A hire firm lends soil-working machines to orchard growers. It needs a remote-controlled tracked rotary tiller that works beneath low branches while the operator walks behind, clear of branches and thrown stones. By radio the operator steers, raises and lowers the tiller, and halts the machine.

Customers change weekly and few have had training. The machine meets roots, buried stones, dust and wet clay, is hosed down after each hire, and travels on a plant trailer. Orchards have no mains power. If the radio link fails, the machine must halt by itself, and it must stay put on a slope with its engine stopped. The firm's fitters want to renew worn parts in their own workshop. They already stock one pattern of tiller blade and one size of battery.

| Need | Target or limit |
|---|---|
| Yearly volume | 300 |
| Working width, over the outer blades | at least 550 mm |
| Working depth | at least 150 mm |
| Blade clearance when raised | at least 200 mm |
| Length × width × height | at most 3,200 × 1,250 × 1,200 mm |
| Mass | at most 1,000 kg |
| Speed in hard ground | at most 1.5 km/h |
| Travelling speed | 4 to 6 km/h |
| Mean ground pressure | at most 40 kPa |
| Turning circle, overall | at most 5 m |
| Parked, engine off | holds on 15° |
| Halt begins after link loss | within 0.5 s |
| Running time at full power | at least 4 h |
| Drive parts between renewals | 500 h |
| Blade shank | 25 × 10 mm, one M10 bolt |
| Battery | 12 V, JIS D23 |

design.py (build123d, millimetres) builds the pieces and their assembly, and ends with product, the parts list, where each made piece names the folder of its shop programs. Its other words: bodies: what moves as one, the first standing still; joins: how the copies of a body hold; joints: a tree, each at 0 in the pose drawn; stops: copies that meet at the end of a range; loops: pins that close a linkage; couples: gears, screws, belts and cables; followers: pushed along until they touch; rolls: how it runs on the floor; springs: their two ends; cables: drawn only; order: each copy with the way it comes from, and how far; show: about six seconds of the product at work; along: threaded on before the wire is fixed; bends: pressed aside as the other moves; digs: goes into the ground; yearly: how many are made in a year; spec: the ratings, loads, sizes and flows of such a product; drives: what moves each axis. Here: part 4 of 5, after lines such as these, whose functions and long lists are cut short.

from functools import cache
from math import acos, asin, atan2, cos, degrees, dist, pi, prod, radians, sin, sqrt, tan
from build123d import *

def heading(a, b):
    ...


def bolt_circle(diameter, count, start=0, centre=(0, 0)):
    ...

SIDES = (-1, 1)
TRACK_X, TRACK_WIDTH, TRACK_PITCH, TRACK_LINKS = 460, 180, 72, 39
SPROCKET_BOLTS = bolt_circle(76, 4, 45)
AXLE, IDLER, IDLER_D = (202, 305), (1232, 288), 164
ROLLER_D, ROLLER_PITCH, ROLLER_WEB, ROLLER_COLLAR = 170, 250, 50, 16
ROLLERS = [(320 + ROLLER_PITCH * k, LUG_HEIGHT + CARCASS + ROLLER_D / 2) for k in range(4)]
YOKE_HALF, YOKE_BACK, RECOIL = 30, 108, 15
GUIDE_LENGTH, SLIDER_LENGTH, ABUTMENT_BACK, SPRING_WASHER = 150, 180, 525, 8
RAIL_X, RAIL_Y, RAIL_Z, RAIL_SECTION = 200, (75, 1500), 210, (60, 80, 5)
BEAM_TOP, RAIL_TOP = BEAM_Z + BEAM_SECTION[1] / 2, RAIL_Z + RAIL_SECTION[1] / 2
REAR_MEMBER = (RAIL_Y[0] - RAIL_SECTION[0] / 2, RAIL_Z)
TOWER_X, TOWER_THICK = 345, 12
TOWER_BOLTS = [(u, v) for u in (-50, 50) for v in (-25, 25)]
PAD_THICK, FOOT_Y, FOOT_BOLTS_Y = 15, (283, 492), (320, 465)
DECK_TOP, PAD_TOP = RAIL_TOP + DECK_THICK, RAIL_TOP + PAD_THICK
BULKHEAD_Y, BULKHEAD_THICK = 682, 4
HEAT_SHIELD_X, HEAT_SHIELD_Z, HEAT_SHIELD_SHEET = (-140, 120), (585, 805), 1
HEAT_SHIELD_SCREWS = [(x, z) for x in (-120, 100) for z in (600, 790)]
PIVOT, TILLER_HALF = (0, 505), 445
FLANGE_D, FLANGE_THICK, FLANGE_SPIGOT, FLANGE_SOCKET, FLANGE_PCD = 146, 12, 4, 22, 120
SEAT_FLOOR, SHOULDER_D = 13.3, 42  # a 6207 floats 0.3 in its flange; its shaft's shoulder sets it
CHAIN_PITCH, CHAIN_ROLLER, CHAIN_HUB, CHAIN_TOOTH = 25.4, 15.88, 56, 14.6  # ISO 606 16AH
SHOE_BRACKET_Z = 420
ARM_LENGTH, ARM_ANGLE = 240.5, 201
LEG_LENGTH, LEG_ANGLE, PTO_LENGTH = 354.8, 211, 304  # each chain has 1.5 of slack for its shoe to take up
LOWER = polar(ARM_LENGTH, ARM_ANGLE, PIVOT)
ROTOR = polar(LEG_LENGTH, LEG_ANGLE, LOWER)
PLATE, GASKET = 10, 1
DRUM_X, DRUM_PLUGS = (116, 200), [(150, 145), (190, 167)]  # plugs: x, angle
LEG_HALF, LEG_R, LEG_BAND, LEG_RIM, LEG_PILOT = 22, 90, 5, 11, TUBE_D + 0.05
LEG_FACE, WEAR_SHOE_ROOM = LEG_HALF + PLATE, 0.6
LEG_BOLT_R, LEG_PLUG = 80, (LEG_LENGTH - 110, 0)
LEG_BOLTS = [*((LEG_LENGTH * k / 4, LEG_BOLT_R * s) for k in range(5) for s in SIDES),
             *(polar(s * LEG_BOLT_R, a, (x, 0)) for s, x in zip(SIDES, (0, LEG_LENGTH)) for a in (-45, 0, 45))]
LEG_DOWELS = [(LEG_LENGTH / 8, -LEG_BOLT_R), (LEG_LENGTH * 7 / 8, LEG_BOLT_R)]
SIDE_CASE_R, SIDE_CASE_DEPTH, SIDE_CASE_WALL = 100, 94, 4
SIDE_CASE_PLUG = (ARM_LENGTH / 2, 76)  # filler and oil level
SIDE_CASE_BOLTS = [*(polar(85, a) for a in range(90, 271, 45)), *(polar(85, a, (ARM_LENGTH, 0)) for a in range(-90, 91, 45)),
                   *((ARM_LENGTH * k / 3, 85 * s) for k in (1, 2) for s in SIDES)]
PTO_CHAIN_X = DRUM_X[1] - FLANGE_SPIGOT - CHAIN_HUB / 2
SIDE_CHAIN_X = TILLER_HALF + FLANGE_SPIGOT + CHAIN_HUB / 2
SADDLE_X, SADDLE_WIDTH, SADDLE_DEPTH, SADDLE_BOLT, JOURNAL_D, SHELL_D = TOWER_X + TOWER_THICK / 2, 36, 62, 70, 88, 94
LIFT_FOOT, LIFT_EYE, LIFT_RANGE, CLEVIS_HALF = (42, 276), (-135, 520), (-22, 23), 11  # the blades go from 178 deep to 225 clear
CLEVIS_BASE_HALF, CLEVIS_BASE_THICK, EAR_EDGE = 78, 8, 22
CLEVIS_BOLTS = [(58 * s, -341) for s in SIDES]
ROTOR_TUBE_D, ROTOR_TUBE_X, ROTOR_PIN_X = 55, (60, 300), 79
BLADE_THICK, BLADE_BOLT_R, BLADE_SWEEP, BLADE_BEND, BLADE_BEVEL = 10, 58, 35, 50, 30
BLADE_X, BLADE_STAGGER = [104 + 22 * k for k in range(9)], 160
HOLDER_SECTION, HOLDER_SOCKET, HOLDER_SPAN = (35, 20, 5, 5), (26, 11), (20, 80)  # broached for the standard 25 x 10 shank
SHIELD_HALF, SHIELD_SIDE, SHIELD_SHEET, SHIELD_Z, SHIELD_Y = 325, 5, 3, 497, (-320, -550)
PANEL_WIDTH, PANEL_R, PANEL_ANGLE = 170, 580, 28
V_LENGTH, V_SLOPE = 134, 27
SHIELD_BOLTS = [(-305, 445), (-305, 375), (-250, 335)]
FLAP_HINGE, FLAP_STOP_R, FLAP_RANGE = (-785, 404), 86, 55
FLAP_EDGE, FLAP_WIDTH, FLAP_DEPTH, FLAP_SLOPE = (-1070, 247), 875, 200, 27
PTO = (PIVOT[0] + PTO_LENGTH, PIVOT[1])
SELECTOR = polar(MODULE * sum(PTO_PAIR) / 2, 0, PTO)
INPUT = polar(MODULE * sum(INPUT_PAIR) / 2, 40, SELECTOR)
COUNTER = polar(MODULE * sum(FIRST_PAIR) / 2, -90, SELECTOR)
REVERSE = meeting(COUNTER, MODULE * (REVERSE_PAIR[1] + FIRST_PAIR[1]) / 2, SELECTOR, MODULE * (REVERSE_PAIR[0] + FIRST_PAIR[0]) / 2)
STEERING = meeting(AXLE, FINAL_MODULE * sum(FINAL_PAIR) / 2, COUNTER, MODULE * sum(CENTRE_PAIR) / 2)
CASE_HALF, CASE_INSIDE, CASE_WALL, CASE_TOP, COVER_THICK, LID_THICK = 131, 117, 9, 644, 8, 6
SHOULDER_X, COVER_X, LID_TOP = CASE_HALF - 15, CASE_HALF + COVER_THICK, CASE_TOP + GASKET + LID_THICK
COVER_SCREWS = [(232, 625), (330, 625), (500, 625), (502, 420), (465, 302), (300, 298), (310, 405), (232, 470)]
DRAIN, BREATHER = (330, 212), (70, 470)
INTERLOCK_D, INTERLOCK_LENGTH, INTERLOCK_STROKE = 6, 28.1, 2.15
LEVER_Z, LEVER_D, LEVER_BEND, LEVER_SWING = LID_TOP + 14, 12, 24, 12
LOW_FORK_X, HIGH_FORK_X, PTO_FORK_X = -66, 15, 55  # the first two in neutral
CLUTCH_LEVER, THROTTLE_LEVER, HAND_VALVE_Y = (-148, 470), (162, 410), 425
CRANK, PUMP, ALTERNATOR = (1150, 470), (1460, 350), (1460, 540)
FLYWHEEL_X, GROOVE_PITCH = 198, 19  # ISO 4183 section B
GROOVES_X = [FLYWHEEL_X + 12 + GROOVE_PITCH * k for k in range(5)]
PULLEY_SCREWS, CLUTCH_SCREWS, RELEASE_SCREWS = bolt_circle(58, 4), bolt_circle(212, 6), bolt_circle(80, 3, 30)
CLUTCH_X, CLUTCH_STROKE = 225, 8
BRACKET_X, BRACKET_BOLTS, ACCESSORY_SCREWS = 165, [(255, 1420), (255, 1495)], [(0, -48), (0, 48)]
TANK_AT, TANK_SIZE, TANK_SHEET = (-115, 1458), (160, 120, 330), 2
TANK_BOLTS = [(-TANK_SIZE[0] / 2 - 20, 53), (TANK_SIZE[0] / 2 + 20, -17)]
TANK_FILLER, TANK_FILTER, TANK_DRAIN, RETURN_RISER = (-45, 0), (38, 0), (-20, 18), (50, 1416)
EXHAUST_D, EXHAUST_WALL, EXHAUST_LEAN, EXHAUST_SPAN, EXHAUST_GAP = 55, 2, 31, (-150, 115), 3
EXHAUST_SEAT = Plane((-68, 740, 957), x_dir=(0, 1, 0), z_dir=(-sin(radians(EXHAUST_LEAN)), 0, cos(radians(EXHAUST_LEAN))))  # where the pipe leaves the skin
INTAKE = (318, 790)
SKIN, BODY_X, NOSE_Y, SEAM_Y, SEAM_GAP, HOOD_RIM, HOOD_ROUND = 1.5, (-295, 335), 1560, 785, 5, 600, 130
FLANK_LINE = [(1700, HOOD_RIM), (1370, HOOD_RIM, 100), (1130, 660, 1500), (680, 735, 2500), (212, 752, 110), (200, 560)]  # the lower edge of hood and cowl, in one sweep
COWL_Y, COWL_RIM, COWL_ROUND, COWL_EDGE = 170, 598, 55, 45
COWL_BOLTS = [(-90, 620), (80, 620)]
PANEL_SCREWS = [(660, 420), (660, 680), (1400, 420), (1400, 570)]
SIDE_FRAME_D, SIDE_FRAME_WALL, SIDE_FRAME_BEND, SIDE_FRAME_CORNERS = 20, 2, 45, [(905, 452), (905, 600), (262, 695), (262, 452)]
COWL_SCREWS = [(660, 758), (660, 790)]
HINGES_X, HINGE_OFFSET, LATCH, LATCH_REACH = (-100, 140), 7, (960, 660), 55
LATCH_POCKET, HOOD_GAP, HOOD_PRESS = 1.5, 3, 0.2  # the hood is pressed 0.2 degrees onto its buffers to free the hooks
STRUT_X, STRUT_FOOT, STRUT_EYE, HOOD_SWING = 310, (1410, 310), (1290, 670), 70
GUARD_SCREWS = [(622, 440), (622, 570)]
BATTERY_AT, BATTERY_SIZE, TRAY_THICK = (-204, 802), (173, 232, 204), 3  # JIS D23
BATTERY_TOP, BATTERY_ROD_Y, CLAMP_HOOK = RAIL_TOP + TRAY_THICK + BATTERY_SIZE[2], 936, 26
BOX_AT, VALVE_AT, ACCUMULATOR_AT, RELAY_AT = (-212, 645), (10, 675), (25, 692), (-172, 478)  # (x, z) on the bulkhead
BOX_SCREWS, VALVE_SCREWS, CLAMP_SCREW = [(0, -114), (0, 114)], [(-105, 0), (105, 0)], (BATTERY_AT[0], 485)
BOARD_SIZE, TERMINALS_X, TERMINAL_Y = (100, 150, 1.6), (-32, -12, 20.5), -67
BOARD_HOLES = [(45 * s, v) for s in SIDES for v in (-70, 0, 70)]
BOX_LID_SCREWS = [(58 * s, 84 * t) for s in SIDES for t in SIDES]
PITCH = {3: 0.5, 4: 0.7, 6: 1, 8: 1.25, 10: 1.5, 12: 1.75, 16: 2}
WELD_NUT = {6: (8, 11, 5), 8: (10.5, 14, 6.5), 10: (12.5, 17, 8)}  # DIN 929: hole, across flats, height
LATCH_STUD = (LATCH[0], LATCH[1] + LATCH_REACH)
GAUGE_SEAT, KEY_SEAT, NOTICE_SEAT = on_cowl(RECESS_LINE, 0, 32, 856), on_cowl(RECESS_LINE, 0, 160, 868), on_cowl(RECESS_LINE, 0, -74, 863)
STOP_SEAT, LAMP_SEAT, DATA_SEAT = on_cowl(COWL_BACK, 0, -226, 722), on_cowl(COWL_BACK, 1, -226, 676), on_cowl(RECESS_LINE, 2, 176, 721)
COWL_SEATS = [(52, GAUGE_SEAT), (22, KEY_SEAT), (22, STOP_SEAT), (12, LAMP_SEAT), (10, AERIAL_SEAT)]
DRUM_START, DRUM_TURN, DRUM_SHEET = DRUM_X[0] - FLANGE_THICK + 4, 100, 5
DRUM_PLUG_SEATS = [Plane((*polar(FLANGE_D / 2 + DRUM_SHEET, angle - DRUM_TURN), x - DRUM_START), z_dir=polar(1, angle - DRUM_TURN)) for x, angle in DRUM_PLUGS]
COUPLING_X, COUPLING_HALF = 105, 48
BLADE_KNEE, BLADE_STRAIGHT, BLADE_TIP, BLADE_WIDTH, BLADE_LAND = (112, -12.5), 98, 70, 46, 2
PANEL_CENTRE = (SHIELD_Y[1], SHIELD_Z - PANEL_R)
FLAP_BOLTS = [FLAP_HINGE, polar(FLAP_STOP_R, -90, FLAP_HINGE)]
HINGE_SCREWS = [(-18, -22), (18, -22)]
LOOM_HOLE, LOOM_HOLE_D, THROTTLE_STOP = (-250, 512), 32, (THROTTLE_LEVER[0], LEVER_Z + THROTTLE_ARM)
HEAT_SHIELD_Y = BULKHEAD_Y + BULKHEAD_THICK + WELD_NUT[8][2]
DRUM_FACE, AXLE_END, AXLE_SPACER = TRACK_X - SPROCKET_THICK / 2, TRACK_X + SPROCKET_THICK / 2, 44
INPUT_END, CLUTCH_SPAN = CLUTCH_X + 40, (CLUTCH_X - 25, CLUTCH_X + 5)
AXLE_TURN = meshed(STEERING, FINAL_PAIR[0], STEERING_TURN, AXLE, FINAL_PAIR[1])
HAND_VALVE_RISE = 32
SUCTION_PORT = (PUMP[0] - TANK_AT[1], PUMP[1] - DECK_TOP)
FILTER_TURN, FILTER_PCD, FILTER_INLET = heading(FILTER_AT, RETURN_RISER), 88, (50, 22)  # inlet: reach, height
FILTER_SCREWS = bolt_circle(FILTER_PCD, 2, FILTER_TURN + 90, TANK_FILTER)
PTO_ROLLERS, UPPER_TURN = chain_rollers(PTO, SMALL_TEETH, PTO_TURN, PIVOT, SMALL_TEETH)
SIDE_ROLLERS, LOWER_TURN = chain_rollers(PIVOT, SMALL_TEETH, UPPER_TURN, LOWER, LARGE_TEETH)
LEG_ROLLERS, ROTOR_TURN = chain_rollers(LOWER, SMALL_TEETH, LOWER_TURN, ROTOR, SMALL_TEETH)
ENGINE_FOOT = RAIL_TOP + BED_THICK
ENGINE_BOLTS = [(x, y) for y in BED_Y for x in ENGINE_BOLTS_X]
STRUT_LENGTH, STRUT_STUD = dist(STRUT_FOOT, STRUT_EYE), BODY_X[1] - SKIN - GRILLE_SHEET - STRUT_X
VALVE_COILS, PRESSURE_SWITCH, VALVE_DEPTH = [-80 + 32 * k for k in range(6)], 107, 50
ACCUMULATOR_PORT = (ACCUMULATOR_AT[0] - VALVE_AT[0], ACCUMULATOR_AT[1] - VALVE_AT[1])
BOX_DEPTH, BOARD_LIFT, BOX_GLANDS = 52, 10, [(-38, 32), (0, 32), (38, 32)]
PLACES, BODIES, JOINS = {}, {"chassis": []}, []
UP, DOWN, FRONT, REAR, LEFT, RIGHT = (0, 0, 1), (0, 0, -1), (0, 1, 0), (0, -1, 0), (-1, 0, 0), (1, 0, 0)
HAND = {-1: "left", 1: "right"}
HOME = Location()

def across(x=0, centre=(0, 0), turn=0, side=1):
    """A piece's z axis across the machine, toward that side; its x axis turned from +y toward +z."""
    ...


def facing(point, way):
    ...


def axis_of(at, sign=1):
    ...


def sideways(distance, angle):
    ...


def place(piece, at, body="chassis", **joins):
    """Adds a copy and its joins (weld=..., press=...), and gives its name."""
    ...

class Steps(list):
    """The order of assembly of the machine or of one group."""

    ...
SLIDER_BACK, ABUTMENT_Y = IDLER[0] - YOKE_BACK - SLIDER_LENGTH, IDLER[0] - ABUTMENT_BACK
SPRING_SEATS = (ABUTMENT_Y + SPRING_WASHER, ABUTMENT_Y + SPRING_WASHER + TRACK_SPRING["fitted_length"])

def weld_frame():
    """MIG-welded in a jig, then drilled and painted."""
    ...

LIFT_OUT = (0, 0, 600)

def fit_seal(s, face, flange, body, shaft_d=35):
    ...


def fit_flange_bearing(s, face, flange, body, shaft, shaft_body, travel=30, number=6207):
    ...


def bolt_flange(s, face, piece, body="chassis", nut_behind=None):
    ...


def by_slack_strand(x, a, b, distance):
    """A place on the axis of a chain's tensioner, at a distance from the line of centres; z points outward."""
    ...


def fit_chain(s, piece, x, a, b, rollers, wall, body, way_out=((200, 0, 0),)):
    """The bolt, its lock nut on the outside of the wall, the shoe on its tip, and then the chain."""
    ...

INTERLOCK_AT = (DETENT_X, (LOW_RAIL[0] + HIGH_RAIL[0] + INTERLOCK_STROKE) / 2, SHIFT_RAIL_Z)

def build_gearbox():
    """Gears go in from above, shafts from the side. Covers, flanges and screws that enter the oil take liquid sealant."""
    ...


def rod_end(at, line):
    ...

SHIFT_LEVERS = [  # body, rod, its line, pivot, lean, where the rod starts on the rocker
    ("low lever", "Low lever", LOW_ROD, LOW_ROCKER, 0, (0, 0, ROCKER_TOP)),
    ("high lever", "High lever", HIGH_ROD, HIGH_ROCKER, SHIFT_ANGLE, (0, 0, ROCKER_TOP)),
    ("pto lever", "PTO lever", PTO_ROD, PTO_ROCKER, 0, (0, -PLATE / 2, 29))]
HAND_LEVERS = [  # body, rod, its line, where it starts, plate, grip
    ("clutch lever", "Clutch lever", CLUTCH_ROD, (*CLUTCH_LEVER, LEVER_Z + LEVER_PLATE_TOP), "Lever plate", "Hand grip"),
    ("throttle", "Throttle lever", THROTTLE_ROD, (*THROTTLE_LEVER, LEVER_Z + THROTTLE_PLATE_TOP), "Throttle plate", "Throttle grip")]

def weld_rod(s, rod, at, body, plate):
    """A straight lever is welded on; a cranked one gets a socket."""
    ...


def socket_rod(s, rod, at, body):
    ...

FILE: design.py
def build_lid():
    s = Steps()
    lid = s.fit("Gearbox lid", HOME)
    pivots = [facing((*pivot, LEVER_Z), REAR) for _, _, _, pivot, _, _ in SHIFT_LEVERS] + [across(x, (y, LEVER_Z)) for x, y in (CLUTCH_LEVER, THROTTLE_LEVER)]
    *free_pivots, throttle_at = pivots
    for at in free_pivots:
        for z in (-11.5, 5.5):
            s.fit("Lever lug", at * Pos(0, 0, z), UP, weld=lid)
    s.fit("Throttle lug", throttle_at * Pos(0, 0, -17), UP, weld=lid)
    s.weld_nuts(8, [(x, COWL_Y + SKIN + LID_THICK, z) for x, z in COWL_BOLTS], FRONT, lid)
    valve_at = facing((CLUTCH_LEVER[0], HAND_VALVE_Y, LEVER_Z + HAND_VALVE_RISE), REAR)
    s.fit("Valve lug", valve_at * Pos(0, 0, -COVER_THICK), UP, weld=lid)
    s.fit("Lid gasket", Pos(0, 0, CASE_TOP), DOWN, 300)
    for body, rod, _, pivot, lean, start in SHIFT_LEVERS:
        lever, at = Steps(), Pos(*pivot, LEVER_Z) * Rot(0, lean, 0)
        rocker = lever.fit("Shift rocker", at * Rot(90, 0, 0), body=body)
        weld_rod(lever, rod, at * Pos(start), body, rocker)
        s.mount(body, lever, axis_of(at))
    for (body, rod, _, start, plate, _), at in zip(HAND_LEVERS, pivots[3:]):
        lever = Steps()
        weld_rod(lever, rod, Pos(start), body, lever.fit(plate, at, body=body))
        s.mount(body, lever, UP)
    for at in free_pivots:
        s.screw("Bolt M10x35", at * Pos(0, 0, -11.5) * Rot(180, 0, 0), nut_behind=23)
    for _, rod, _, pivot, lean, _ in SHIFT_LEVERS[:2]:
        s.fit(f"{rod} boot", Pos(*pivot, LEVER_Z), axis_of(Rot(0, lean, 0)), 300, glue=lid)
    s.fit("Friction washer", throttle_at * Pos(0, 0, -7), FRONT)
    s.screw("Bolt M10x40", throttle_at * Pos(0, 0, -17) * Rot(180, 0, 0))
    s.fit("Disc spring pair", throttle_at * Pos(0, 0, 5), RIGHT)
    s.fit("Lock nut M10", throttle_at * Pos(0, 0, 7.3), RIGHT)
    s.put([place("Hand valve", valve_at), place("Hand valve plunger", valve_at * Pos(0, 0, HAND_VALVE_Y + 14 - CLUTCH_LEVER[1]), "hand valve")], REAR, 400)
    s.fit("Breather", Pos(*BREATHER, LID_TOP), UP, 400)
    return s


def fit_running_gear(s, side):
    out, x, hand = (side, 0, 0), side * TRACK_X, HAND[side]
    s.screw("Bolt M12x20", Pos(side * RAIL_X, 0, PAD_TOP + COVER_THICK), [(0, y) for y in FOOT_BOLTS_Y])
    tower = Steps()
    tower.fit("Saddle", across(side * SADDLE_X, PIVOT), REAR, weld=tower.fit("Tower", across(side * SADDLE_X - TOWER_THICK / 2)))
    s.mount(f"{hand} tower", tower, out, 300)
    s.screw("Bolt M12x25", across(TOWER_X + TOWER_THICK, REAR_MEMBER, side=side), TOWER_BOLTS)
    s.fit("Brake", across(0, AXLE, side=side), out, 300)
    bolt_flange(s, across(-TOWER_X, AXLE, side=-side), "Bolt M10x35")

    body, at = f"{hand} sprocket", across(0, AXLE, AXLE_TURN, side)
    s.fit("Axle spacer", at * Pos(0, 0, TOWER_X + FLANGE_SPIGOT), out, 300, body)
    s.fit("Brake drum", at, out, 300, body)
    s.fit("Track sprocket", at * Pos(0, 0, TRACK_X), out, 150, body)
    s.screw("Bolt M10x40", at * Pos(0, 0, AXLE_END), SPROCKET_BOLTS, body)
    s.end_bolt(at * Pos(0, 0, AXLE_END), body)

    for k, centre in enumerate(ROLLERS):
        body, hub = f"{hand} roller {k + 1}", f"Roller hub-{k + 1 + len(ROLLERS) * (side > 0)}"
        axle = s.fit("Roller axle", across(x, centre), out, 200, body)
        for end in SIDES:
            at = across(end * x, centre, side=end)
            s.bearing(6004, at * Pos(0, 0, ROLLER_COLLAR), hub, "chassis", axle, body, 70)
            s.fit("Seal 26x42", at * Pos(0, 0, 29), axis_of(at), 60, press=hub)
            s.fit("Roller wheel", at, axis_of(at), 60, body)
            s.fit("Lock nut M16", at * Pos(0, 0, ROLLER_WEB), axis_of(at), 40, body)

    body, wheel_body, yoke = f"{hand} tensioner", f"{hand} idler", Steps()
    def in_line(y, way=FRONT):
        return facing((x, y, IDLER[1]), way)
    yoke.fit("Idler slider", in_line(SLIDER_BACK), REAR, body=body, weld=yoke.fit("Idler yoke", across(x, IDLER), body=body))
    wheel = Steps()
    idler = wheel.fit("Idler", across(x, IDLER), body=wheel_body)
    axle = wheel.fit("Idler axle", across(x, IDLER), out, body=body)
    for end in SIDES:
        wheel.bearing(6004, across(end * x + 14, IDLER, side=end), idler, wheel_body, axle, body)
    for end in SIDES:
        wheel.fit("Idler spacer", across(end * x, IDLER, side=end), (end, 0, 0), 30, body)
    yoke.mount(wheel_body, wheel, FRONT)
    yoke.screw("Bolt M12x100", across(TRACK_X + YOKE_HALF + 8, IDLER, side=side), body=body, nut_behind=2 * YOKE_HALF + 16)
    s.mount(body, yoke, FRONT, 400)
    (rear, front), spring = SPRING_SEATS, Steps()
    spring.fit("Track spring", in_line(rear))
    spring.fit("Spring washer", in_line(rear), REAR)
    spring.fit("Spring washer", in_line(front, REAR), FRONT, body=body)
    s.mount(f"{hand} track spring", spring, UP)
    s.fit("Lock nut M16", in_line(front + SPRING_WASHER), UP, body=body)
    s.fit("Bolt M16x280", in_line(ABUTMENT_Y - 12, REAR), body=body, path=[(0, -285, 0), (0, 0, 200)])
    s.put(place("Track", across(x)), in_place="wound")  # endless: levered on with the idler slack and the sprocket loose

def fit_engine(s):
    engine = [place(piece, HOME) for piece in ("Engine block", "Fuel tank", "Cooler", "Silencer", "Starter")]
    engine += [place("Air cleaner", Pos(*INTAKE)), place("Fuel solenoid", across(225, (1090, 540), side=-1)), place("Flywheel", across(0, CRANK), "crank")]
    s.put(engine, path=[(0, 0, 14), (0, 137, 0), (0, 0, 900)])
    s.screw("Bolt M16x35", facing((0, 0, RAIL_TOP), DOWN), [(x, -y) for x, y in ENGINE_BOLTS])
    s.fit("Exhaust clamp", EXHAUST_SEAT.offset(EXHAUST_SPAN[0]).location, tuple(EXHAUST_SEAT.z_dir), 400, clamp="Silencer-1")
    s.fit("Engine pulley", across(0, CRANK), RIGHT, 400, "crank")
    s.screw("Cap screw M10x30", across(FLYWHEEL_X + 15, CRANK), PULLEY_SCREWS, "crank")
    bracket = Steps()
    bracket.fit("Accessory bracket", HOME)
    for piece, centre in (("Pump", PUMP), ("Alternator", ALTERNATOR)):
        bracket.put([place(piece, across(0, centre)), place(f"{piece} pulley", across(0, centre), piece.lower())], REAR)
        bracket.screw("Bolt M8x20", across(BRACKET_X + 8, centre), ACCESSORY_SCREWS)
    s.mount("pump and alternator", bracket, UP, 800)
    s.screw("Bolt M10x25", Pos(0, 0, DECK_TOP + 8), BRACKET_BOLTS)
    for piece, x in zip(("Pump belt", "Alternator belt", "Drive belt", "Drive belt", "Drive belt"), GROOVES_X):
        s.put(place(piece, across(x)), in_place="wound")  # endless: rolled over the pulley's rim
    tank, at = Steps(), Pos(*TANK_AT, DECK_TOP)
    shell = tank.fit("Tank shell", at)
    tank.weld_nuts(6, [(TANK_AT[0] + x, TANK_AT[1] + y, DECK_TOP + TANK_SIZE[2]) for x, y in FILTER_SCREWS], DOWN, shell)
    trough = tank.fit("Tank trough", at, FRONT, 200, weld=shell)
    tank.fit("Weld nipple", at * across(TANK_SIZE[0] / 2, SUCTION_PORT), RIGHT, weld=trough)
    drain = at * across(TANK_SIZE[0] / 2, TANK_DRAIN, side=-1)
    tank.fit("Weld boss", drain, LEFT, weld=trough)
    tank.fit("Drain plug", drain * Pos(0, 0, 12), LEFT)
    top = at * Pos(0, 0, TANK_SIZE[2] + TANK_SHEET)
    tank.fit("Return filter", top * Pos(*TANK_FILTER) * Rot(0, 0, FILTER_TURN), UP, 200)
    tank.screw("Bolt M6x16", top * Pos(0, 0, 6), FILTER_SCREWS)
    tank.fit("Filler cap", top * Pos(*TANK_FILLER), UP, press=shell)
    s.mount("oil tank", tank, UP, 800)
    s.screw("Bolt M8x16", at * Pos(0, 0, TANK_SHEET), TANK_BOLTS)


def on_bulkhead(x, z):
    return facing((x, BULKHEAD_Y, z), REAR)


def fit_electrics(s):
    s.fit("Grommet", facing((LOOM_HOLE[0], BULKHEAD_Y, LOOM_HOLE[1]), FRONT), FRONT, 20)
    s.fit("Valve block", on_bulkhead(*VALVE_AT), UP, 400)
    s.screw("Bolt M8x16", on_bulkhead(*VALVE_AT) * Pos(0, 0, -BULKHEAD_THICK) * Rot(180, 0, 0), VALVE_SCREWS)
    s.fit("Heat shield", HOME, FRONT)
    s.screw("Bolt M8x16", facing((0, HEAT_SHIELD_Y + HEAT_SHIELD_SHEET, 0), FRONT), [(x, -z) for x, z in HEAT_SHIELD_SCREWS])
    s.fit("Starter relay", on_bulkhead(*RELAY_AT), REAR, 700)
    s.screw("Bolt M6x12", on_bulkhead(*RELAY_AT) * Pos(0, 0, 2))
    s.fit("Cable adjuster", on_bulkhead(*THROTTLE_STOP), REAR, 20)
    at = on_bulkhead(*BOX_AT)
    s.fit("Control box", at, REAR, 700)
    s.screw("Bolt M6x12", at * Pos(0, 0, 3), BOX_SCREWS)
    s.fit("Relay board", at * Pos(0, 0, BOARD_LIFT), REAR, 700)
    s.screw("Cap screw M3x8", at * Pos(0, 0, BOARD_LIFT + BOARD_SIZE[2]), BOARD_HOLES)
    s.fit("Control box lid", at * Pos(0, 0, BOX_DEPTH), REAR, 700)
    s.screw("Cap screw M4x12", at * Pos(0, 0, BOX_DEPTH + 3), BOX_LID_SCREWS)
    s.fit("Battery", Pos(*BATTERY_AT, RAIL_TOP + TRAY_THICK), path=[(0, 7, 0), (0, 0, 30), (0, 33, 0), (0, 0, 800)])
    clamp = (CLAMP_SCREW[0], BULKHEAD_Y + BULKHEAD_THICK, CLAMP_SCREW[1])
    s.fit("Battery clamp", Pos(clamp), path=[(0, 10, 0), (0, 0, 800)])
    s.screw("Bolt M8x16", facing(clamp, FRONT) * Pos(0, 0, 3))
    s.fit("Rod M8x200", Pos(BATTERY_AT[0], BATTERY_ROD_Y, RAIL_TOP + 201), UP, 300)
    s.fit("Lock nut M8", Pos(BATTERY_AT[0], BATTERY_ROD_Y, BATTERY_TOP - CLAMP_HOOK + 3), UP, 30)


def weld_case(s, pieces, at, chain_x, ends, inside_r, rim_z):
    """Plate, two halves of the wall, the tensioner's nut and the rim; gives the last piece and the halves."""
    plate = s.fit(pieces[0], at, body="tiller")
    head = s.fit(pieces[1], at * Pos(0, 0, PLATE), RIGHT, body="tiller", weld=plate)
    nose = s.fit(pieces[2], at * Pos(dist(*ends), 0, PLATE) * Rot(0, 0, 180), RIGHT, body="tiller", weld=[plate, head])
    seat = by_slack_strand(chain_x, *ends, inside_r) * Rot(180, 0, 0)
    s.fit("Weld nut M10", seat, body="tiller", path=[axis_of(seat, 20), (200, 0, 0)], weld=nose)
    return s.fit(pieces[3], at * Pos(0, 0, PLATE + rim_z), RIGHT, body="tiller", weld=[head, nose]), head, nose


def cap_left_flange(s, centre, flange):
    s.fit("End cap 72", across(TILLER_HALF + FLANGE_SPIGOT, centre, side=-1), LEFT, 30, "tiller", press=flange)


def build_lower_beam(side):
    s, inner, outer = Steps(), across(LEG_FACE, LOWER, LEG_ANGLE, side), across(-TILLER_HALF, LOWER, ARM_ANGLE, -side)
    tube = s.fit("Lower tube", inner * Pos(0, 0, FLANGE_SOCKET), body="tiller")
    s.fit("Shield lug", across(side * (SHIELD_HALF - SHIELD_SIDE - PLATE / 2) - PLATE / 2), (side, 0, 0), body="tiller", weld=tube)
    flanges = [s.fit("Tube flange", face, axis_of(face, -1), body="tiller", weld=tube) for face in (inner, outer)]
    fit_seal(s, inner, flanges[0], "tiller")
    fit_flange_bearing(s, inner, flanges[0], "tiller", "Leg shaft-1", "lower shaft")
    if side < 0:
        cap_left_flange(s, LOWER, flanges[1])
    else:
        s.fit("Spline coupling", across(COUPLING_X, LOWER, LOWER_TURN), RIGHT, 450, "lower shaft")
        shaft = s.fit("Lower shaft", across(0, LOWER, LOWER_TURN), RIGHT, 400, "lower shaft")
        fit_seal(s, outer, flanges[1], "tiller", SHOULDER_D)
        fit_flange_bearing(s, outer, flanges[1], "tiller", shaft, "lower shaft", 100)
    return s


def build_upper_beam():
    s, body, cheeks, flanges = Steps(), "upper shaft", [], []
    drum, faces = across(DRUM_START, PIVOT, DRUM_TURN), [across(-DRUM_X[0], PIVOT, side=-1), across(DRUM_X[1], PIVOT)]
    band = s.fit("Drum band", drum, body="tiller")
    for side, face, piece in zip(SIDES, faces, ("Upper tube left", "Upper tube right")):
        out, end = (side, 0, 0), across(-TILLER_HALF, PIVOT, ARM_ANGLE, -side)
        cheeks.append(s.fit("Drum cheek", face, out, body="tiller", weld=band))
        tube = s.fit(piece, face * Pos(0, 0, FLANGE_SOCKET), out, body="tiller", weld=cheeks[-1])
        s.fit("Pivot journal", across(side * SADDLE_X, PIVOT), out, body="tiller", weld=tube)
        flanges.append(s.fit("Tube flange", end, out, body="tiller", weld=tube))
    fit_seal(s, end, flanges[1], "tiller", SHOULDER_D)
    fit_flange_bearing(s, faces[1], cheeks[1], "tiller", "Upper shaft-1", body, number=6307)
    sprocket = across(-PTO_CHAIN_X, PIVOT, UPPER_TURN, -1)
    s.fit("Chain sprocket", sprocket, FRONT, body=body)
    fit_flange_bearing(s, end, flanges[1], "tiller", s.fit("Upper shaft", across(0, PIVOT, UPPER_TURN), RIGHT, 400, body), body, 100, "NJ207")
    s.end_bolt(sprocket * Pos(0, 0, CHAIN_HUB / 2), body)
    for seat in DRUM_PLUG_SEATS:
        s.screw("Bolt M8x10", drum * seat.location, body="tiller")
    cap_left_flange(s, PIVOT, flanges[0])
    return s


def build_half_rotor(side):
    s, body = Steps(), "rotor"
    tube = s.fit("Rotor tube", across(0, ROTOR, ROTOR_TURN, side), body=body)
    s.fit("Seal guard", across(0, ROTOR, side=side), (-side, 0, 0), 30, body, weld=tube)
    seats = [across(side * x, ROTOR, ROTOR_TURN + BLADE_STAGGER * k + 90 * (side + 1)) for k, x in enumerate(BLADE_X)]
    for at in seats:
        s.fit("Blade holder", at, tuple(at.x_axis.direction), body=body, weld=tube)
    s.fit("End cap 35", across(ROTOR_TUBE_X[1], ROTOR, side=side), (side, 0, 0), 30, body, press=tube)
    for k, at in enumerate(seats):
        piece, flip = ("Right blade", 0) if (k % 2 == 0) == (side < 0) else ("Left blade", 180)
        s.fit(piece, at * Pos(*BLADE_KNEE) * Rot(0, 0, BLADE_SWEEP) * Rot(flip, 0, 0) * Pos(0, 0, -BLADE_THICK / 2), tuple(at.x_axis.direction), 300, body)
        s.screw("Bolt M10x35", at * Pos(BLADE_BOLT_R, 0, side * HOLDER_SECTION[1] / 2) * Rot(90 - 90 * side, 0, 0), body=body, nut_behind=HOLDER_SECTION[1])
    return s


def build_tiller():
    """From the leg outward."""
    s, leg = Steps(), across(-LEG_FACE, LOWER, LEG_ANGLE)
    flange, head, nose = weld_case(s, ("Leg plate", "Leg band", "Leg nose", "Leg rim"), leg, 0, (LOWER, ROTOR), LEG_R - LEG_BAND, 2 * LEG_HALF - LEG_RIM)
    s.fit("Wear shoe", leg * Pos(LEG_LENGTH - WEAR_SHOE_ROOM, 0, PLATE) * Rot(0, 0, 180), sideways(1, LEG_ANGLE), 250, "tiller", weld=nose)
    ears = [s.fit("Lift ear", across(x), UP, body="tiller", weld=head if x < 0 else flange) for x in (-CLEVIS_HALF - PLATE, CLEVIS_HALF)]
    s.fit("Clevis base", Pos(0, 0, SHIELD_Z + SHIELD_SHEET), REAR, body="tiller", weld=[head, *ears])
    for body, piece, at in (("lower shaft", "Leg shaft", across(0, LOWER, LOWER_TURN)), ("rotor", "Rotor shaft", across(0, ROTOR, ROTOR_TURN))):
        s.fit(piece, at, RIGHT, 300, body)
        s.fit("Leg sprocket", at, RIGHT, 600, body)
    fit_chain(s, "Leg chain", 0, LOWER, ROTOR, LEG_ROLLERS, LEG_R, "tiller")
    for dowel in LEG_DOWELS:
        s.fit("Dowel 6x20", leg * Pos(*dowel, 2 * LEG_FACE - 20), RIGHT, 30, "tiller", press=flange)
    s.fit("Leg cover", leg * Pos(0, 0, PLATE + 2 * LEG_HALF), RIGHT, 600, "tiller")
    s.screw("Cap screw M8x20", leg * Pos(0, 0, 2 * LEG_FACE), LEG_BOLTS, "tiller")
    for side in SIDES:
        out, housing, face = (side, 0, 0), Steps(), across(LEG_FACE, ROTOR, LEG_ANGLE, side)
        flange = housing.fit("Tube flange", face, body="tiller")
        fit_seal(housing, face, flange, "tiller")
        fit_flange_bearing(housing, face, flange, "tiller", "Rotor shaft-1", "rotor")
        s.fit("Drain plug", across(LEG_FACE, LOWER, LEG_ANGLE, side) * Pos(*LEG_PLUG), out, 500, "tiller")
        s.mount(f"{HAND[side]} rotor bearing", housing, out, 500)
        bolt_flange(s, face, "Bolt M10x25", "tiller")
        s.mount(f"{HAND[side]} lower beam", build_lower_beam(side), out, 600)
        bolt_flange(s, across(LEG_FACE, LOWER, LEG_ANGLE, side), "Bolt M10x25", "tiller")
    s.fit("End plate", across(-TILLER_HALF - PLATE, PIVOT, ARM_ANGLE), LEFT, body="tiller")
    s.mount("upper beam", build_upper_beam(), path=[(10, 0, 0), (0, 200, 200)])
    case, back = Steps(), across(TILLER_HALF, PIVOT, ARM_ANGLE)
    weld_case(case, ("Side case back", "Side case band", "Side case nose", "Side case rim"), back, SIDE_CHAIN_X, (PIVOT, LOWER), SIDE_CASE_R - SIDE_CASE_WALL, SIDE_CASE_DEPTH - 8)
    case.fit("Drain plug", back * Pos(*SIDE_CASE_PLUG) * Rot(180, 0, 0), LEFT, 30, "tiller")
    s.mount("side case", case, RIGHT)
    for centre in (PIVOT, LOWER):
        bolt_flange(s, across(-TILLER_HALF, centre, ARM_ANGLE), "Bolt M10x35", "tiller", FLANGE_THICK + PLATE)
        bolt_flange(s, across(-TILLER_HALF, centre, ARM_ANGLE, -1), "Bolt M10x25", "tiller")
    for body, piece, centre, turn in (("upper shaft", "Chain sprocket", PIVOT, UPPER_TURN), ("lower shaft", "Large chain sprocket", LOWER, LOWER_TURN)):
        s.fit(piece, across(SIDE_CHAIN_X, centre, turn), RIGHT, body=body)
        s.end_bolt(across(SIDE_CHAIN_X + CHAIN_HUB / 2, centre), body)
    fit_chain(s, "Side chain", SIDE_CHAIN_X, PIVOT, LOWER, SIDE_ROLLERS, SIDE_CASE_R, "tiller")
    s.fit("Side case gasket", back * Pos(0, 0, PLATE + SIDE_CASE_DEPTH), RIGHT, body="tiller")
    s.fit("Side case cover", back * Pos(0, 0, PLATE + SIDE_CASE_DEPTH + GASKET), RIGHT, body="tiller")
    s.screw("Bolt M6x12", back * Pos(0, 0, PLATE + SIDE_CASE_DEPTH + GASKET + 3), SIDE_CASE_BOLTS, "tiller")
    for side in SIDES:
        s.mount(f"{HAND[side]} half rotor", build_half_rotor(side), (side, 0, 0), 600)
        s.screw("Bolt M12x70", across(side * ROTOR_PIN_X, ROTOR, ROTOR_TURN) * Rot(90, 0, 0) * Pos(0, 0, ROTOR_TUBE_D / 2), body="rotor", nut_behind=ROTOR_TUBE_D)
    return s


def weld_shield():
    s = Steps()
    top = s.fit("Shield top", across(-SHIELD_HALF), body="tiller")
    for side in SIDES:
        plate = s.fit("Shield side", across(side * (SHIELD_HALF - SHIELD_SIDE / 2) - SHIELD_SIDE / 2), DOWN, body="tiller", weld=top)
        s.fit("Curved panel", across(side * (SHIELD_HALF - PANEL_WIDTH / 2) - PANEL_WIDTH / 2, PANEL_CENTRE, 90), UP, body="tiller", weld=[top, plate])
    s.fit("V plate", Pos(0, SHIELD_Y[1] - 6, SHIELD_Z + SHIELD_SHEET) * Rot(V_SLOPE, 0, 0), UP, body="tiller", weld=top)
    return s


def fit_lift_pin(s, centre, body):
    half = CLEVIS_HALF + PLATE
    s.fit("Lift pin", across(-half, centre), LEFT, 70, body)
    s.fit("Axle washer", across(half + 0.5, centre), RIGHT, 25, body)
    s.fit("Lock nut M12", across(half + 5.5, centre), RIGHT, 25, body)


LIFT_AXIS = sideways(1, heading(LIFT_FOOT, LIFT_EYE))


def fit_tiller(s):
    at = Plane((0, *LIFT_FOOT), x_dir=RIGHT, z_dir=LIFT_AXIS).location
    s.put([place("Lift barrel", at, "lift barrel"), place("Lift rod", at, "lift rod")], REAR)
    fit_lift_pin(s, LIFT_FOOT, "chassis")
    for side in SIDES:
        s.fit("Pivot shell", across(side * SADDLE_X - SADDLE_WIDTH / 2, PIVOT, -90), REAR)
    s.mount("tiller", build_tiller(), path=[(0, -50, 0), (0, 0, 1300)])
    for side in SIDES:
        at = across(side * SADDLE_X, PIVOT, 180)
        s.fit("Pivot shell", at * Pos(0, 0, -SADDLE_WIDTH / 2) * Rot(0, 0, -90), path=[(0, -55, 0), (0, 0, 600)])
        s.fit("Saddle cap", at, path=[(0, -55, 0), (0, 0, 600)])
        for v in SIDES:
            s.fit("Bolt M12x35", at * Rot(0, 90, 0) * Pos(0, v * SADDLE_BOLT, 16), path=[(0, -55, 0), (0, 0, -600 * v)])
        s.fit("Grease nipple", at * Rot(0, 90, 0) * Pos(0, 0, 55), REAR, 20)
    fit_chain(s, "PTO chain", PTO_CHAIN_X, PTO, PIVOT, PTO_ROLLERS, PIVOT[1] - SHOE_BRACKET_Z + 8, "chassis", [(100, 0, 0), LIFT_OUT])
    s.fit("Chain guard", HOME, UP, 600)
    s.screw("Bolt M8x20", across(COVER_X + 2), COVER_SCREWS[:2])
    fit_lift_pin(s, LIFT_EYE, "tiller")
    s.mount("rotor hood", weld_shield(), REAR, 700)
    s.screw("Bolt M10x25", Pos(0, 0, SHIELD_Z + SHIELD_SHEET + CLEVIS_BASE_THICK), CLEVIS_BOLTS, "tiller", CLEVIS_BASE_THICK + SHIELD_SHEET)
    flap = Steps()
    blade = flap.fit("Flap", across(-FLAP_WIDTH / 2, FLAP_HINGE), body="flap")
    for side in SIDES:
        s.screw("Bolt M10x16", across(SHIELD_HALF, side=side), [(y, side * z) for y, z in SHIELD_BOLTS], "tiller")
        flap.fit("Flap arm", across(side * (SHIELD_HALF + 4.75) - 4, FLAP_HINGE), DOWN, body="flap", weld=blade)
    s.mount("flap", flap, REAR, 300)
    for side in SIDES:
        inside = (side * (SHIELD_HALF - SHIELD_SIDE), FLAP_HINGE[0], FLAP_HINGE[1] - 56)
        s.fit("Deflector", Plane(inside, x_dir=REAR, z_dir=(-side, 0, 0)).location, body="tiller", path=[(-side * 10, 0, 0), (0, 0, -500)])
        for centre in FLAP_BOLTS:
            s.fit("Flap bush", across(SHIELD_HALF, centre, side=side), (side, 0, 0), 300, "tiller")
            s.screw("Bolt M10x35", across(SHIELD_HALF + 12.5, centre, side=side), body="tiller", nut_behind=12.5 + SHIELD_SIDE + SHIELD_SHEET)


HOOD_HINGE, STRUT_AXIS = (NOSE_Y + HINGE_OFFSET, HOOD_RIM), sideways(1, heading(STRUT_FOOT, STRUT_EYE))


def fit_panel(s, side, piece):
    panel, x, slope = Steps(), BODY_X[side > 0], heading(FLANK_LINE[3], FLANK_LINE[2])
    sheet = panel.fit(piece, across(x - (side > 0) * SKIN))
    if side < 0:
        panel.fit("Side frame", across(x - SIDE_FRAME_D / 2), LEFT, 30, weld=sheet)
    under_latch = (LATCH[0], FLANK_LINE[3][1] + (LATCH[0] - FLANK_LINE[3][0]) * tan(radians(slope)))
    panel.fit("Hood buffer", across(abs(x), under_latch, 90 - 90 * side + slope, side), UP, 30, glue=sheet)
    panel.fit("Latch hook", across(x + side * 1.5 - 1.5, LATCH), (side, 0, 0), 30, f"{HAND[side]} latch")
    panel.fit("Wave washer M6", across(abs(x) + 3.05, LATCH, side=side), (side, 0, 0), 30)
    panel.screw("Bolt M6x16", across(abs(x) + 3.6, LATCH, side=side), nut_behind=3.6 + SKIN)
    s.mount(piece.lower(), panel, path=[(side * 20, 0, 0), (0, 320, 0), (0, 0, 700)])
    s.screw("Bolt M6x12", across(abs(x), side=side), [(y, side * z) for y, z in PANEL_SCREWS])


def fit_bodywork(s):
    at = Plane((STRUT_X, *STRUT_FOOT), x_dir=RIGHT, z_dir=STRUT_AXIS).location
    studs = [place("Strut stud", across(STRUT_X, centre), body) for centre, body in ((STRUT_FOOT, "chassis"), (STRUT_EYE, "hood"))]
    s.put([place("Strut barrel", at, "strut barrel"), place("Strut rod", at, "strut rod"), *studs], path=[(0, -60, 0), (0, 0, 800)])
    s.screw("Bolt M8x16", across(BODY_X[1] - SKIN, STRUT_FOOT))
    s.fit("Pulley guard", across(BODY_X[1] - SKIN), UP, 600)
    s.screw("Bolt M6x12", across(BODY_X[1] - SKIN + 3), GUARD_SCREWS)
    fit_panel(s, 1, "Belt guard")
    cowl = Steps()
    skin = cowl.fit("Cowl", HOME)
    for piece, (_, seat) in zip(("Gauge", "Key switch", "Stop button", "Charge lamp", "Aerial"), COWL_SEATS):
        cowl.fit(piece, seat.location, tuple(seat.z_dir), 60, clamp=skin)  # each by its own panel nut or stirrup
    for piece, seat in (("Data plate", DATA_SEAT), ("Notice plate", NOTICE_SEAT)):
        cowl.fit(piece, seat.location, tuple(seat.z_dir), 30, glue=skin)
    s.mount("cowl", cowl, UP, 500)
    s.screw("Bolt M8x16", facing((0, COWL_Y, 0), REAR), COWL_BOLTS)
    s.screw("Bolt M6x12", across(-BODY_X[0], side=-1), [(y, -z) for y, z in COWL_SCREWS])
    for body, rod, line, pivot, lean, start in SHIFT_LEVERS:
        at = Pos(*pivot, LEVER_Z) * Rot(0, lean, 0) * Pos(start)
        socket_rod(s, rod, at, body)
        s.fit("Ball knob", rod_end(at, line), axis_of(rod_end(at, line)), 40, body)
    for body, rod, line, start, _, grip in HAND_LEVERS:
        at = Pos(start)
        socket_rod(s, rod, at, body)
        s.fit(grip, rod_end(at, line), axis_of(rod_end(at, line)), 200, body, press=f"{rod}-1")
    s.fit("Exhaust pipe", EXHAUST_SEAT.location, tuple(EXHAUST_SEAT.z_dir), 300, clamp="Exhaust clamp-1")
    fit_panel(s, -1, "Side panel")
    hood = Steps()
    skin = hood.fit("Hood", HOME, body="hood")
    hood.fit("Strut pad", across(STRUT_X + STRUT_STUD, STRUT_EYE), DOWN, body="hood", weld=skin)
    for side, x in zip(SIDES, BODY_X):
        hood.fit("Latch stud", across(abs(x), LATCH_STUD, side=side), (side, 0, 0), 30, "hood")
        hood.fit("Lock nut M6", across(SKIN - abs(x), LATCH_STUD, side=-side), body="hood", path=[(-side * 15, 0, 0), (0, 0, -100)])
    for x in HINGES_X:
        hood.put([place("Hinge upper leaf", Pos(x, *HOOD_HINGE), "hood", weld=skin), place("Hinge lower leaf", Pos(x, *HOOD_HINGE))], FRONT, 30)
    s.mount("hood", hood, turn={"at": (0, *HOOD_HINGE), "axis": LEFT, "angle": -HOOD_PRESS}, path=[(0, 25, 0), (0, 150, 250), (0, 0, 300)])
    s.screw("Bolt M6x12", facing((0, NOSE_Y + 3, HOOD_RIM), FRONT), [(x + u, -v) for x in HINGES_X for u, v in HINGE_SCREWS])
    s.screw("Bolt M8x16", across(BODY_X[1], STRUT_EYE), body="hood")  # put in with the hood open and the gas spring extended
    s.fit("Intake cap", Pos(*INTAKE), UP, clamp="Air cleaner-1")


ORDER = weld_frame()
fit_electrics(ORDER)
ORDER.mount("gearbox", build_gearbox(), UP, 900)
ORDER.fit("Accumulator", on_bulkhead(*ACCUMULATOR_AT) * Pos(0, 0, VALVE_DEPTH), path=[(0, -14, 0), LIFT_OUT])
fit_running_gear(ORDER, -1)
fit_running_gear(ORDER, 1)
fit_engine(ORDER)
fit_tiller(ORDER)
fit_bodywork(ORDER)


# ---------------------------------------------------------------- pieces

RED, BLACK, GREY, STEEL, ZINC = "#e23b3f paint", "#26282a paint", "#454b48 paint", "steel", "zinc steel"
S235, S355, DC01, C45, IRON = "mild steel S235", "structural steel S355", "steel DC01", "steel C45", "cast iron"
ALLOY, CARBURISING = "alloy steel 42CrMo4", "case-hardening steel 16MnCr5"


def made(material, finish, *names):
    return {name: {"folder": name.lower().replace(" ", "_"), "material": material, "finish": finish} for name in names}


def thread(d, start, end, male=False, pitch=None):
    return {"male": male, "d": d, "pitch": pitch or PITCH[d], "from": start, "to": end}


def tapped(d, centres, span):
    return [thread(d, (*c, span[0]), (*c, span[1])) for c in centres]


def stud(d, length, pitch=None):
    return [thread(d, (0, 0, 0), (0, 0, -length), True, pitch)]


def bought(what, grams, finish=STEEL, material="steel", threads=(), **more):
    return {"bought": what, "grams": grams, "finish": finish, "material": material, **({"threads": threads} if threads else {}), **more}


def standard_parts():
    standards = {"Bolt": "ISO4017", "Cap screw": "ISO4762", "Set screw": "ISO4026", "Lock nut": "ISO7040", "Nut": "ISO4032", "Wave washer": "DIN137",
                 "Dowel": "ISO2338", "Rod": "ROD"}
    parts = {}
    for name in PLACES:
        kind, _, size = name.rpartition(" ")
        if kind in standards:
            parts[name] = {"bought": f"{standards[kind]} {size}"}
        elif kind.startswith("Bearing 63"):
            parts[name] = {"bought": f"deep groove ball bearing {kind.split()[1]}" + " 2RS" * kind.endswith("6307"), "material": "bearing steel 100Cr6", "finish": STEEL}
        elif kind.startswith("Bearing NJ"):
            parts[name] = {"bought": f"cylindrical roller bearing {kind.split()[1]} E", "material": "bearing steel 100Cr6", "finish": STEEL}
        elif kind.startswith("Bearing"):
            parts[name] = {"bought": kind.upper() + " 2RS" * kind.endswith(("6004", "6207")), "material": "bearing steel 100Cr6", "finish": STEEL}
        elif kind == "Key" and size[0].isdigit():
            parts[name] = {"bought": f"parallel key DIN 6885 A {size}", "material": C45, "finish": STEEL}
        elif kind == "Seal" and size[0].isdigit():
            parts[name] = bought(f"shaft seal DIN 3760 {size} NBR", 15, "black rubber", "rubber NBR")
        elif kind == "Weld nut":
            d = int(size[1:])
            parts[name] = {"bought": f"weld nut DIN 929 {size}", "material": S235, "finish": BLACK, "threads": tapped(d, [(0, 0)], (-0.7, WELD_NUT[d][2]))}
        elif kind == "End cap":
            parts[name] = bought(f"sealing end cap {size} x 8 NBR", 20, "black rubber", "rubber NBR")
    return parts


ENGINE = "horizontal single-cylinder diesel engine 1115, 14.7 kW at 2200 rpm, condenser-cooled, 12 V electric start"
PUMP_UNIT, ALTERNATOR_UNIT = "hydraulic gear pump 4 cm3, 16 MPa, with B pulley", "alternator 14 V 350 W with regulator and B pulley"
CLUTCH_UNIT, RELEASE_UNIT = "diaphragm clutch cover 180, 180 N m", "concentric hydraulic clutch release cylinder with bearing, 8 stroke"
STEERING_UNIT, LIFT_UNIT = "single-acting hydraulic pull cylinder 30/14 x 10", "hydraulic cylinder 50/28 x 80, 16 MPa"
STRUT_UNIT = "gas spring 8/18, 590 long, 220 stroke, 150 N, damped, with tapped studs"
HAND_VALVE_UNIT, PLUNGER_UNIT, HINGE_UNIT = "plunger-operated hydraulic 3/2 valve, 60 N return spring", "spring plunger M10 with ball nose, 65 N", "steel butt hinge 60"
SWITCH_UNIT = "gearbox neutral switch M12 x 1.5, 12 V 5 A, closed while its ball is pressed"

PIECES = {
    **made(S235, BLACK, "Frame rail", "Cross member", "Rear member", "Track beam", "Tower pad", "Gearbox pad", "Engine bed", "Lift lug", "Front deck", "Grille",
           "Bulkhead", "Battery tray", "Battery clamp", "Roller hub", "Idler yoke", "Idler slider", "Idler guide", "Guide post", "Spring abutment",
           "Abutment gusset", "Accessory bracket", "Tank shell", "Tank trough", "Shift rocker", "Lever plate", "Throttle plate", "Lever socket", "Clutch socket", "Pulley guard",
           "Shoe bracket"),
    **made(C45, BLACK, "Low lever", "High lever", "PTO lever", "Throttle lever"),
    **made(S355, ZINC, "Clutch lever"),
    **made(S235, GREY, "Tower", "Saddle", "Saddle cap", "Axle tube", "Left cover", "Right cover", "Cover foot", "Gearbox lid", "Lever lug", "Throttle lug", "Valve lug",
           "Rail thimble"),
    **made(S355, RED, "Tube flange", "Drum cheek", "Upper tube left", "Upper tube right", "Lower tube", "Pivot journal", "Lift ear", "Clevis base", "Wear shoe"),
    **made(S235, RED, "Drum band", "End plate", "Side case back", "Side case band", "Side case rim", "Side case cover", "Leg plate", "Leg band", "Shield lug",
           "Shield side", "Shield top", "Curved panel", "V plate", "Deflector", "Flap arm", "Flap", "Latch hook", "Strut pad", "Side case nose", "Leg nose", "Leg rim", "Leg cover"),
    **made("acetal (POM)", "black plastic", "Chain shoe"),
    **made(S355, BLACK, "Rotor tube", "Seal guard", "Blade holder"),
    **made(DC01, RED, "Hood", "Cowl"),
    **made(DC01, BLACK, "Side panel", "Belt guard"),
    **made(S235, "#5c605a paint", "Side frame"),
    **made(S235, ZINC, "Chain guard", "Latch stud", "Flap bush", "Idler spacer", "Spring washer", "Axle washer", "Pulley washer", "Detent block", "Stop block"),
    **made(S355, STEEL, "Axle spacer", "Counter spacer", "Spring seat", "Distance sleeve", "Pulley spacer"),
    **made(C45, STEEL, "Roller axle", "Idler axle", "Lift pin", "Thrust ring", "Shift rail", "Steering guide", "Chain sprocket", "Large chain sprocket",
           "Leg sprocket"),
    **made(C45, BLACK, "Track sprocket"),
    **made(ALLOY, STEEL, "Upper shaft", "Rotor shaft", "Half axle", "Input shaft", "Selector shaft", "Countershaft", "Steering shaft", "PTO shaft",
           "Reverse pin", "Steering rod", "Interlock pin", "Lower shaft", "Leg shaft", "Spline coupling", "Steering sleeve"),
    **made(CARBURISING, STEEL, "Input pinion", "Input wheel", "PTO pinion", "PTO wheel", "Dog sleeve", "Low slider", "High slider", "First wheel", "Second wheel",
           "Third wheel", "Centre pinion", "Reverse idler", "Centre wheel", "Steering pinion", "Final wheel", "Short fork", "Long fork", "Steering fork", "Fork spool"),
    **made(IRON, BLACK, "Roller wheel", "Idler", "Brake drum", "Engine pulley", "Clutch pulley"),
    **made(IRON, GREY, "Gear case"),
    **made("spring steel", "blackened steel", "Steering spring", "Track spring"),
    **made("rubber NBR", "black rubber", "Side case gasket", "Lid gasket"),
    **made("stainless steel 304", "stainless steel", "Exhaust pipe", "Heat shield"),
    **made("aluminium 5052-H32", "#4b5a60 paint", "Data plate"),
    **made("aluminium 5052-H32", "white paint", "Notice plate"),
    **made("FR4", "green plastic", "Relay board"),
    **standard_parts(),
    "Engine block": bought(ENGINE, 112000, GREY, IRON, tapped(16, ENGINE_BOLTS, (ENGINE_FOOT, ENGINE_FOOT + 28))),
    "Flywheel": bought(ENGINE, 48000, BLACK, IRON, tapped(10, PULLEY_SCREWS, (FLYWHEEL_X, FLYWHEEL_X - 20))),
    "Fuel tank": bought(ENGINE, 4500, BLACK),
    "Cooler": bought(ENGINE, 7500, BLACK),
    "Silencer": bought(ENGINE, 3500, "blackened steel"),
    "Starter": bought(ENGINE, 6500, BLACK),
    "Air cleaner": bought(ENGINE, 2600, BLACK),
    "Fuel solenoid": bought(ENGINE, 400, ZINC),
    "Intake cap": bought("air pre-cleaner for a 60 stack, with band clip", 450, "#77726a plastic", "PP"),
    "Exhaust clamp": bought("exhaust band clamp 55 x 50", 200, "stainless steel"),
    "Grommet": bought("open grommet 32 x 4", 4, "black rubber", "rubber EPDM"),
    "Pump": bought(PUMP_UNIT, 2400, "aluminium", threads=tapped(8, ACCESSORY_SCREWS, (BRACKET_X, BRACKET_X - 14))),
    "Pump pulley": bought(PUMP_UNIT, 1300, BLACK),
    "Alternator": bought(ALTERNATOR_UNIT, 3200, "aluminium", threads=tapped(8, ACCESSORY_SCREWS, (BRACKET_X, BRACKET_X - 14))),
    "Alternator pulley": bought(ALTERNATOR_UNIT, 900, ZINC),
    "Clutch cover": bought(CLUTCH_UNIT, 2600),
    "Clutch diaphragm": bought(CLUTCH_UNIT, 200),
    "Clutch disc": bought("dry clutch disc 180, hub splined 35 x 0.8", 800, "#5a4a3c plastic"),
    "Release cylinder": bought(RELEASE_UNIT, 450, "aluminium"),
    "Release bearing": bought(RELEASE_UNIT, 250),
    "Brake": bought("spring-applied drum brake 130 x 25, 250 N m, released by oil at 4 MPa, backing plate with two shoes", 1600, BLACK,
                    threads=tapped(10, bolt_circle(FLANGE_PCD, 6), (TOWER_X + TOWER_THICK, TOWER_X + 2 * TOWER_THICK))),
    "Steering cylinder": bought(STEERING_UNIT, 520, ZINC, threads=stud(24, COVER_THICK, 1.5)),
    "Steering piston": bought(STEERING_UNIT, 42, "chrome", threads=tapped(8, [(0, 0)], (-6, 12))),
    "Hand valve": bought(HAND_VALVE_UNIT, 520, ZINC, threads=stud(24, COVER_THICK, 1.5)),
    "Hand valve plunger": bought(HAND_VALVE_UNIT, 80, "chrome"),
    "Lift barrel": bought(LIFT_UNIT, 2600, BLACK),
    "Lift rod": bought(LIFT_UNIT, 1500, "chrome"),
    "Valve block": bought("hydraulic valve block 16 MPa, six 12 V 22 W solenoids, pressure switch, relief, reducing, pilot, flow and check valves", 6500, ZINC,
                          threads=[*tapped(8, VALVE_SCREWS, (0, 16)), thread(14, (*ACCUMULATOR_PORT, VALVE_DEPTH), (*ACCUMULATOR_PORT, VALVE_DEPTH - 15), pitch=1.5)]),
    "Accumulator": bought("diaphragm accumulator 0.16 l, precharged to 3.5 MPa, M14 x 1.5", 900, BLACK, threads=stud(14, 12, 1.5)),
    "Return filter": bought("tank-top return filter 20 l/min, 25 um, with bypass and flange seal", 350, "aluminium", "aluminium"),
    "Cable adjuster": bought("Bowden cable adjuster M10", 10, ZINC, threads=stud(10, 16)),
    "Friction washer": bought("friction washer 26 x 10.5 x 2", 2, "#5a4a3c plastic", "phenolic laminate"),
    "Disc spring pair": bought("two nested disc springs DIN 2093 A 20, 3100 N", 4, "blackened steel", "spring steel"),
    "Strut barrel": bought(STRUT_UNIT, 190, BLACK),
    "Strut rod": bought(STRUT_UNIT, 130, "chrome"),
    "Strut stud": bought(STRUT_UNIT, 25, ZINC, threads=tapped(8, [(0, 0)], (STRUT_STUD, STRUT_STUD - 14))),
    "Filler cap": bought("push-in rubber filler breather with air filter, for a 30 hole", 60, "black rubber", "rubber NBR"),
    "Weld nipple": bought("weld-on hose nipple 16", 30, BLACK, S235),
    "Weld boss": bought("weld-on boss M16 x 1.5", 30, BLACK, S235, [thread(16, (0, 0, 12), (0, 0, -TANK_SHEET), pitch=1.5)]),
    "Low lever boot": bought("rubber lever boot 70 x 12", 35, "black rubber", "rubber NBR"),
    "High lever boot": bought("rubber lever boot 70 x 12", 35, "black rubber", "rubber NBR"),
    "Hood buffer": bought("self-adhesive EPDM foam edge strip 14 x 8, 80 long", 3, "black rubber", "foam"),
    "Breather": bought("vented filler plug M20 x 1.5", 60, ZINC, threads=stud(20, 10, 1.5)),
    "Drain plug": bought("drain plug M16 x 1.5", 35, ZINC, threads=stud(16, 12, 1.5)),
    "Grease nipple": bought("grease nipple DIN 71412 M6", 4, ZINC, threads=stud(6, 10)),
    "Plunger body": bought(PLUNGER_UNIT, 7, "blackened steel", threads=[thread(10, (0, 0, 18.5), (0, 0, -0.5), True)]),
    "Plunger ball": bought(PLUNGER_UNIT, 1),
    "Circlip": bought("circlip DIN 471 30 x 1.5", 3, "blackened steel", "spring steel", flexible=True),
    "Reverse shim": bought("hardened shim ring DIN 988 18 x 25, 1.2 thick or as the casting needs", 2, material="spring steel"),
    "Axle circlip": bought("circlip DIN 471 35 x 1.5", 4, "blackened steel", "spring steel", flexible=True),
    "Pivot shell": bought("bronze half shell 88 x 94 x 36", 135, "bronze", "phosphor bronze"),
    "Reverse bush": bought("wrapped bronze bush ISO 3547 20 x 23 x 25", 22, "bronze", "phosphor bronze"),
    **{f"{hand} blade": bought(f"forged and hardened rotary tiller blade, 65Mn, {hand.lower()} hand, shank 25 x 10 for an M10 bolt", 600, BLACK, "spring steel")
       for hand in ("Left", "Right")},
    "Track": bought("rubber track 180 x 72 x 39 with steel cores", 28000, "#55534f rubber", "rubber NR"),
    "Drive belt": bought("cogged V-belt BX 1990", 370, "black rubber", "rubber CR"),
    "Pump belt": bought("V-belt B 1060", 200, "black rubber", "rubber CR"),
    "Alternator belt": bought("cogged V-belt BX 960", 180, "black rubber", "rubber CR"),
    "PTO chain": bought("O-ring roller chain 16AH, 36 links", 2850, "blackened steel"),
    "Side chain": bought("roller chain 16AH, 32 links", 2500, "blackened steel"),
    "Leg chain": bought("roller chain 16AH, 40 links", 3150, "blackened steel"),
    "Ball knob": bought("ball knob DIN 319 45 M12", 60, "black plastic", "bakelite", tapped(12, [(0, 0)], (-19, 1))),
    "Hand grip": bought("rubber grip 16 x 150", 80, "#3a2c28 rubber", "rubber EPDM"),
    "Throttle grip": bought("rubber grip 12 x 78", 35, "black rubber", "rubber EPDM"),
    "Hinge upper leaf": bought(HINGE_UNIT, 60, RED, S235),
    "Hinge lower leaf": bought(HINGE_UNIT, 55, RED, S235),
    "Battery": bought("lead-acid starter battery 12 V 60 Ah, D23, with 30 A terminal fuse", 15500, "black plastic", "PP"),

    "Control box": bought("IP65 enclosure 182 x 130 x 55 with four glands", 260, "grey plastic", "PC",
                          tapped(3, BOARD_HOLES, (BOARD_LIFT, 2)) + tapped(4, BOX_LID_SCREWS, (BOX_DEPTH, BOX_DEPTH - 12))),
    "Control box lid": bought("gasketed lid for the IP65 enclosure", 85, "grey plastic", "PC"),
    "Gauge": bought("temperature and oil pressure gauge 12 V, 52 hole, with panel clamp", 160, "black plastic", "ABS"),
    "Key switch": bought("key switch 12 V 30 A, 22 hole, with panel clamp", 70, "black plastic", "zinc"),
    "Stop button": bought("latching emergency stop button 12 V 20 A, 22 hole, with panel clamp", 60, "#f2b0a8 plastic", "PA6"),
    "Aerial": bought("whip aerial 433 MHz, 10 hole, with panel clamp and U.FL lead", 30, "black plastic", "stainless steel 304"),
    "Starter relay": bought("automotive relay 12 V 70 A with fixing tab", 45, "black plastic", "PA6"),
    "Neutral switch": bought(SWITCH_UNIT, 35, ZINC, threads=[thread(12, (0, 0, 0), (0, 0, 10), True, 1.5)]),
    "Neutral switch ball": bought(SWITCH_UNIT, 1),
    "Charge lamp": bought("indicator lamp 12 V 2 W, 12 hole, with panel clamp", 10, "#f2c0b8 plastic", "PC"),
}


# ---------------------------------------------------------------- motion

def hinge(name, centre, on="chassis", x=0, **more):
    return {"name": name, "type": "hinge", "on": on, "moves": name, "at": (x, *centre), "axis": LEFT, **more}


def slide(name, at, axis=RIGHT, on="chassis", **more):
    return {"name": name, "type": "slide", "on": on, "moves": name, "at": at, "axis": axis, **more}


def gears(follows, drive, pair, between):
    return {"follows": follows, "drive": drive, "ratio": -pair[0] / pair[1], "between": between}


def belted(follows, drive, between, belt):
    return {"follows": follows, "drive": drive, "between": between, "belt": belt}


def pinned(a, b, at, axis=RIGHT, **more):
    return {"between": [a, b], "at": at, "axis": axis, **more}


def forked(fork_body, slider, x, rail, shaft):
    """A slider's groove in the open throat of its fork."""
    return pinned(fork_body, slider, (x, *shaft), type="slot", along=sideways(1, heading(rail, shaft)))


JOINTS = [
    hinge("crank", CRANK), hinge("pump", PUMP, x=BRACKET_X), hinge("alternator", ALTERNATOR, x=BRACKET_X),
    hinge("clutch pulley", INPUT, x=INPUT_END), hinge("input", INPUT), hinge("selector", SELECTOR), hinge("countershaft", COUNTER),
    hinge("reverse idler", REVERSE, x=-80), hinge("steering shaft", STEERING), hinge("pto wheel", PTO, x=95), hinge("pto", PTO),
    hinge("lift", PIVOT, moves="tiller", range=LIFT_RANGE),
    hinge("upper shaft", PIVOT, "tiller", DRUM_X[1]), hinge("lower shaft", LOWER, "tiller"), hinge("rotor", ROTOR, "tiller"),
    hinge("flap", FLAP_HINGE, "tiller", range=(0, FLAP_RANGE), holds_by="load"),
    hinge("lift barrel", LIFT_FOOT), slide("lift rod", (0, *LIFT_EYE), LIFT_AXIS, "lift barrel"),
    slide("clutch", (COVER_X + 30, *INPUT), range=(0, CLUTCH_STROKE)), slide("diaphragm", (CLUTCH_X - 28, *INPUT), on="clutch pulley", range=(0, CLUTCH_STROKE)),
    slide("low slider", (LOW_FORK_X, *SELECTOR), on="selector"), slide("high slider", (0, *SELECTOR), on="selector"), slide("dog sleeve", (PTO_FORK_X, *PTO), on="pto"),
    hinge("clutch lever", (CLUTCH_LEVER[1], LEVER_Z), x=CLUTCH_LEVER[0], axis=RIGHT, range=(0, LEVER_SWING), holds_by="hand"),
    slide("hand valve", (CLUTCH_LEVER[0], HAND_VALVE_Y, LEVER_Z + HAND_VALVE_RISE), REAR, range=(0, 8)),
    hinge("throttle", (THROTTLE_LEVER[1], LEVER_Z), x=THROTTLE_LEVER[0], axis=RIGHT, range=(0, LEVER_SWING), holds_by=["Friction washer-1", "Throttle plate-1"]),
    hinge("hood", HOOD_HINGE, range=(-HOOD_PRESS, HOOD_SWING), after={"left latch": 60, "right latch": 60}, holds_by=["Strut barrel-1", "Strut rod-1"]),
    hinge("strut barrel", STRUT_FOOT, x=STRUT_X), slide("strut rod", (STRUT_X, *STRUT_EYE), STRUT_AXIS, "strut barrel"),
    slide("interlock", INTERLOCK_AT, REAR, range=(0, INTERLOCK_STROKE)),
]
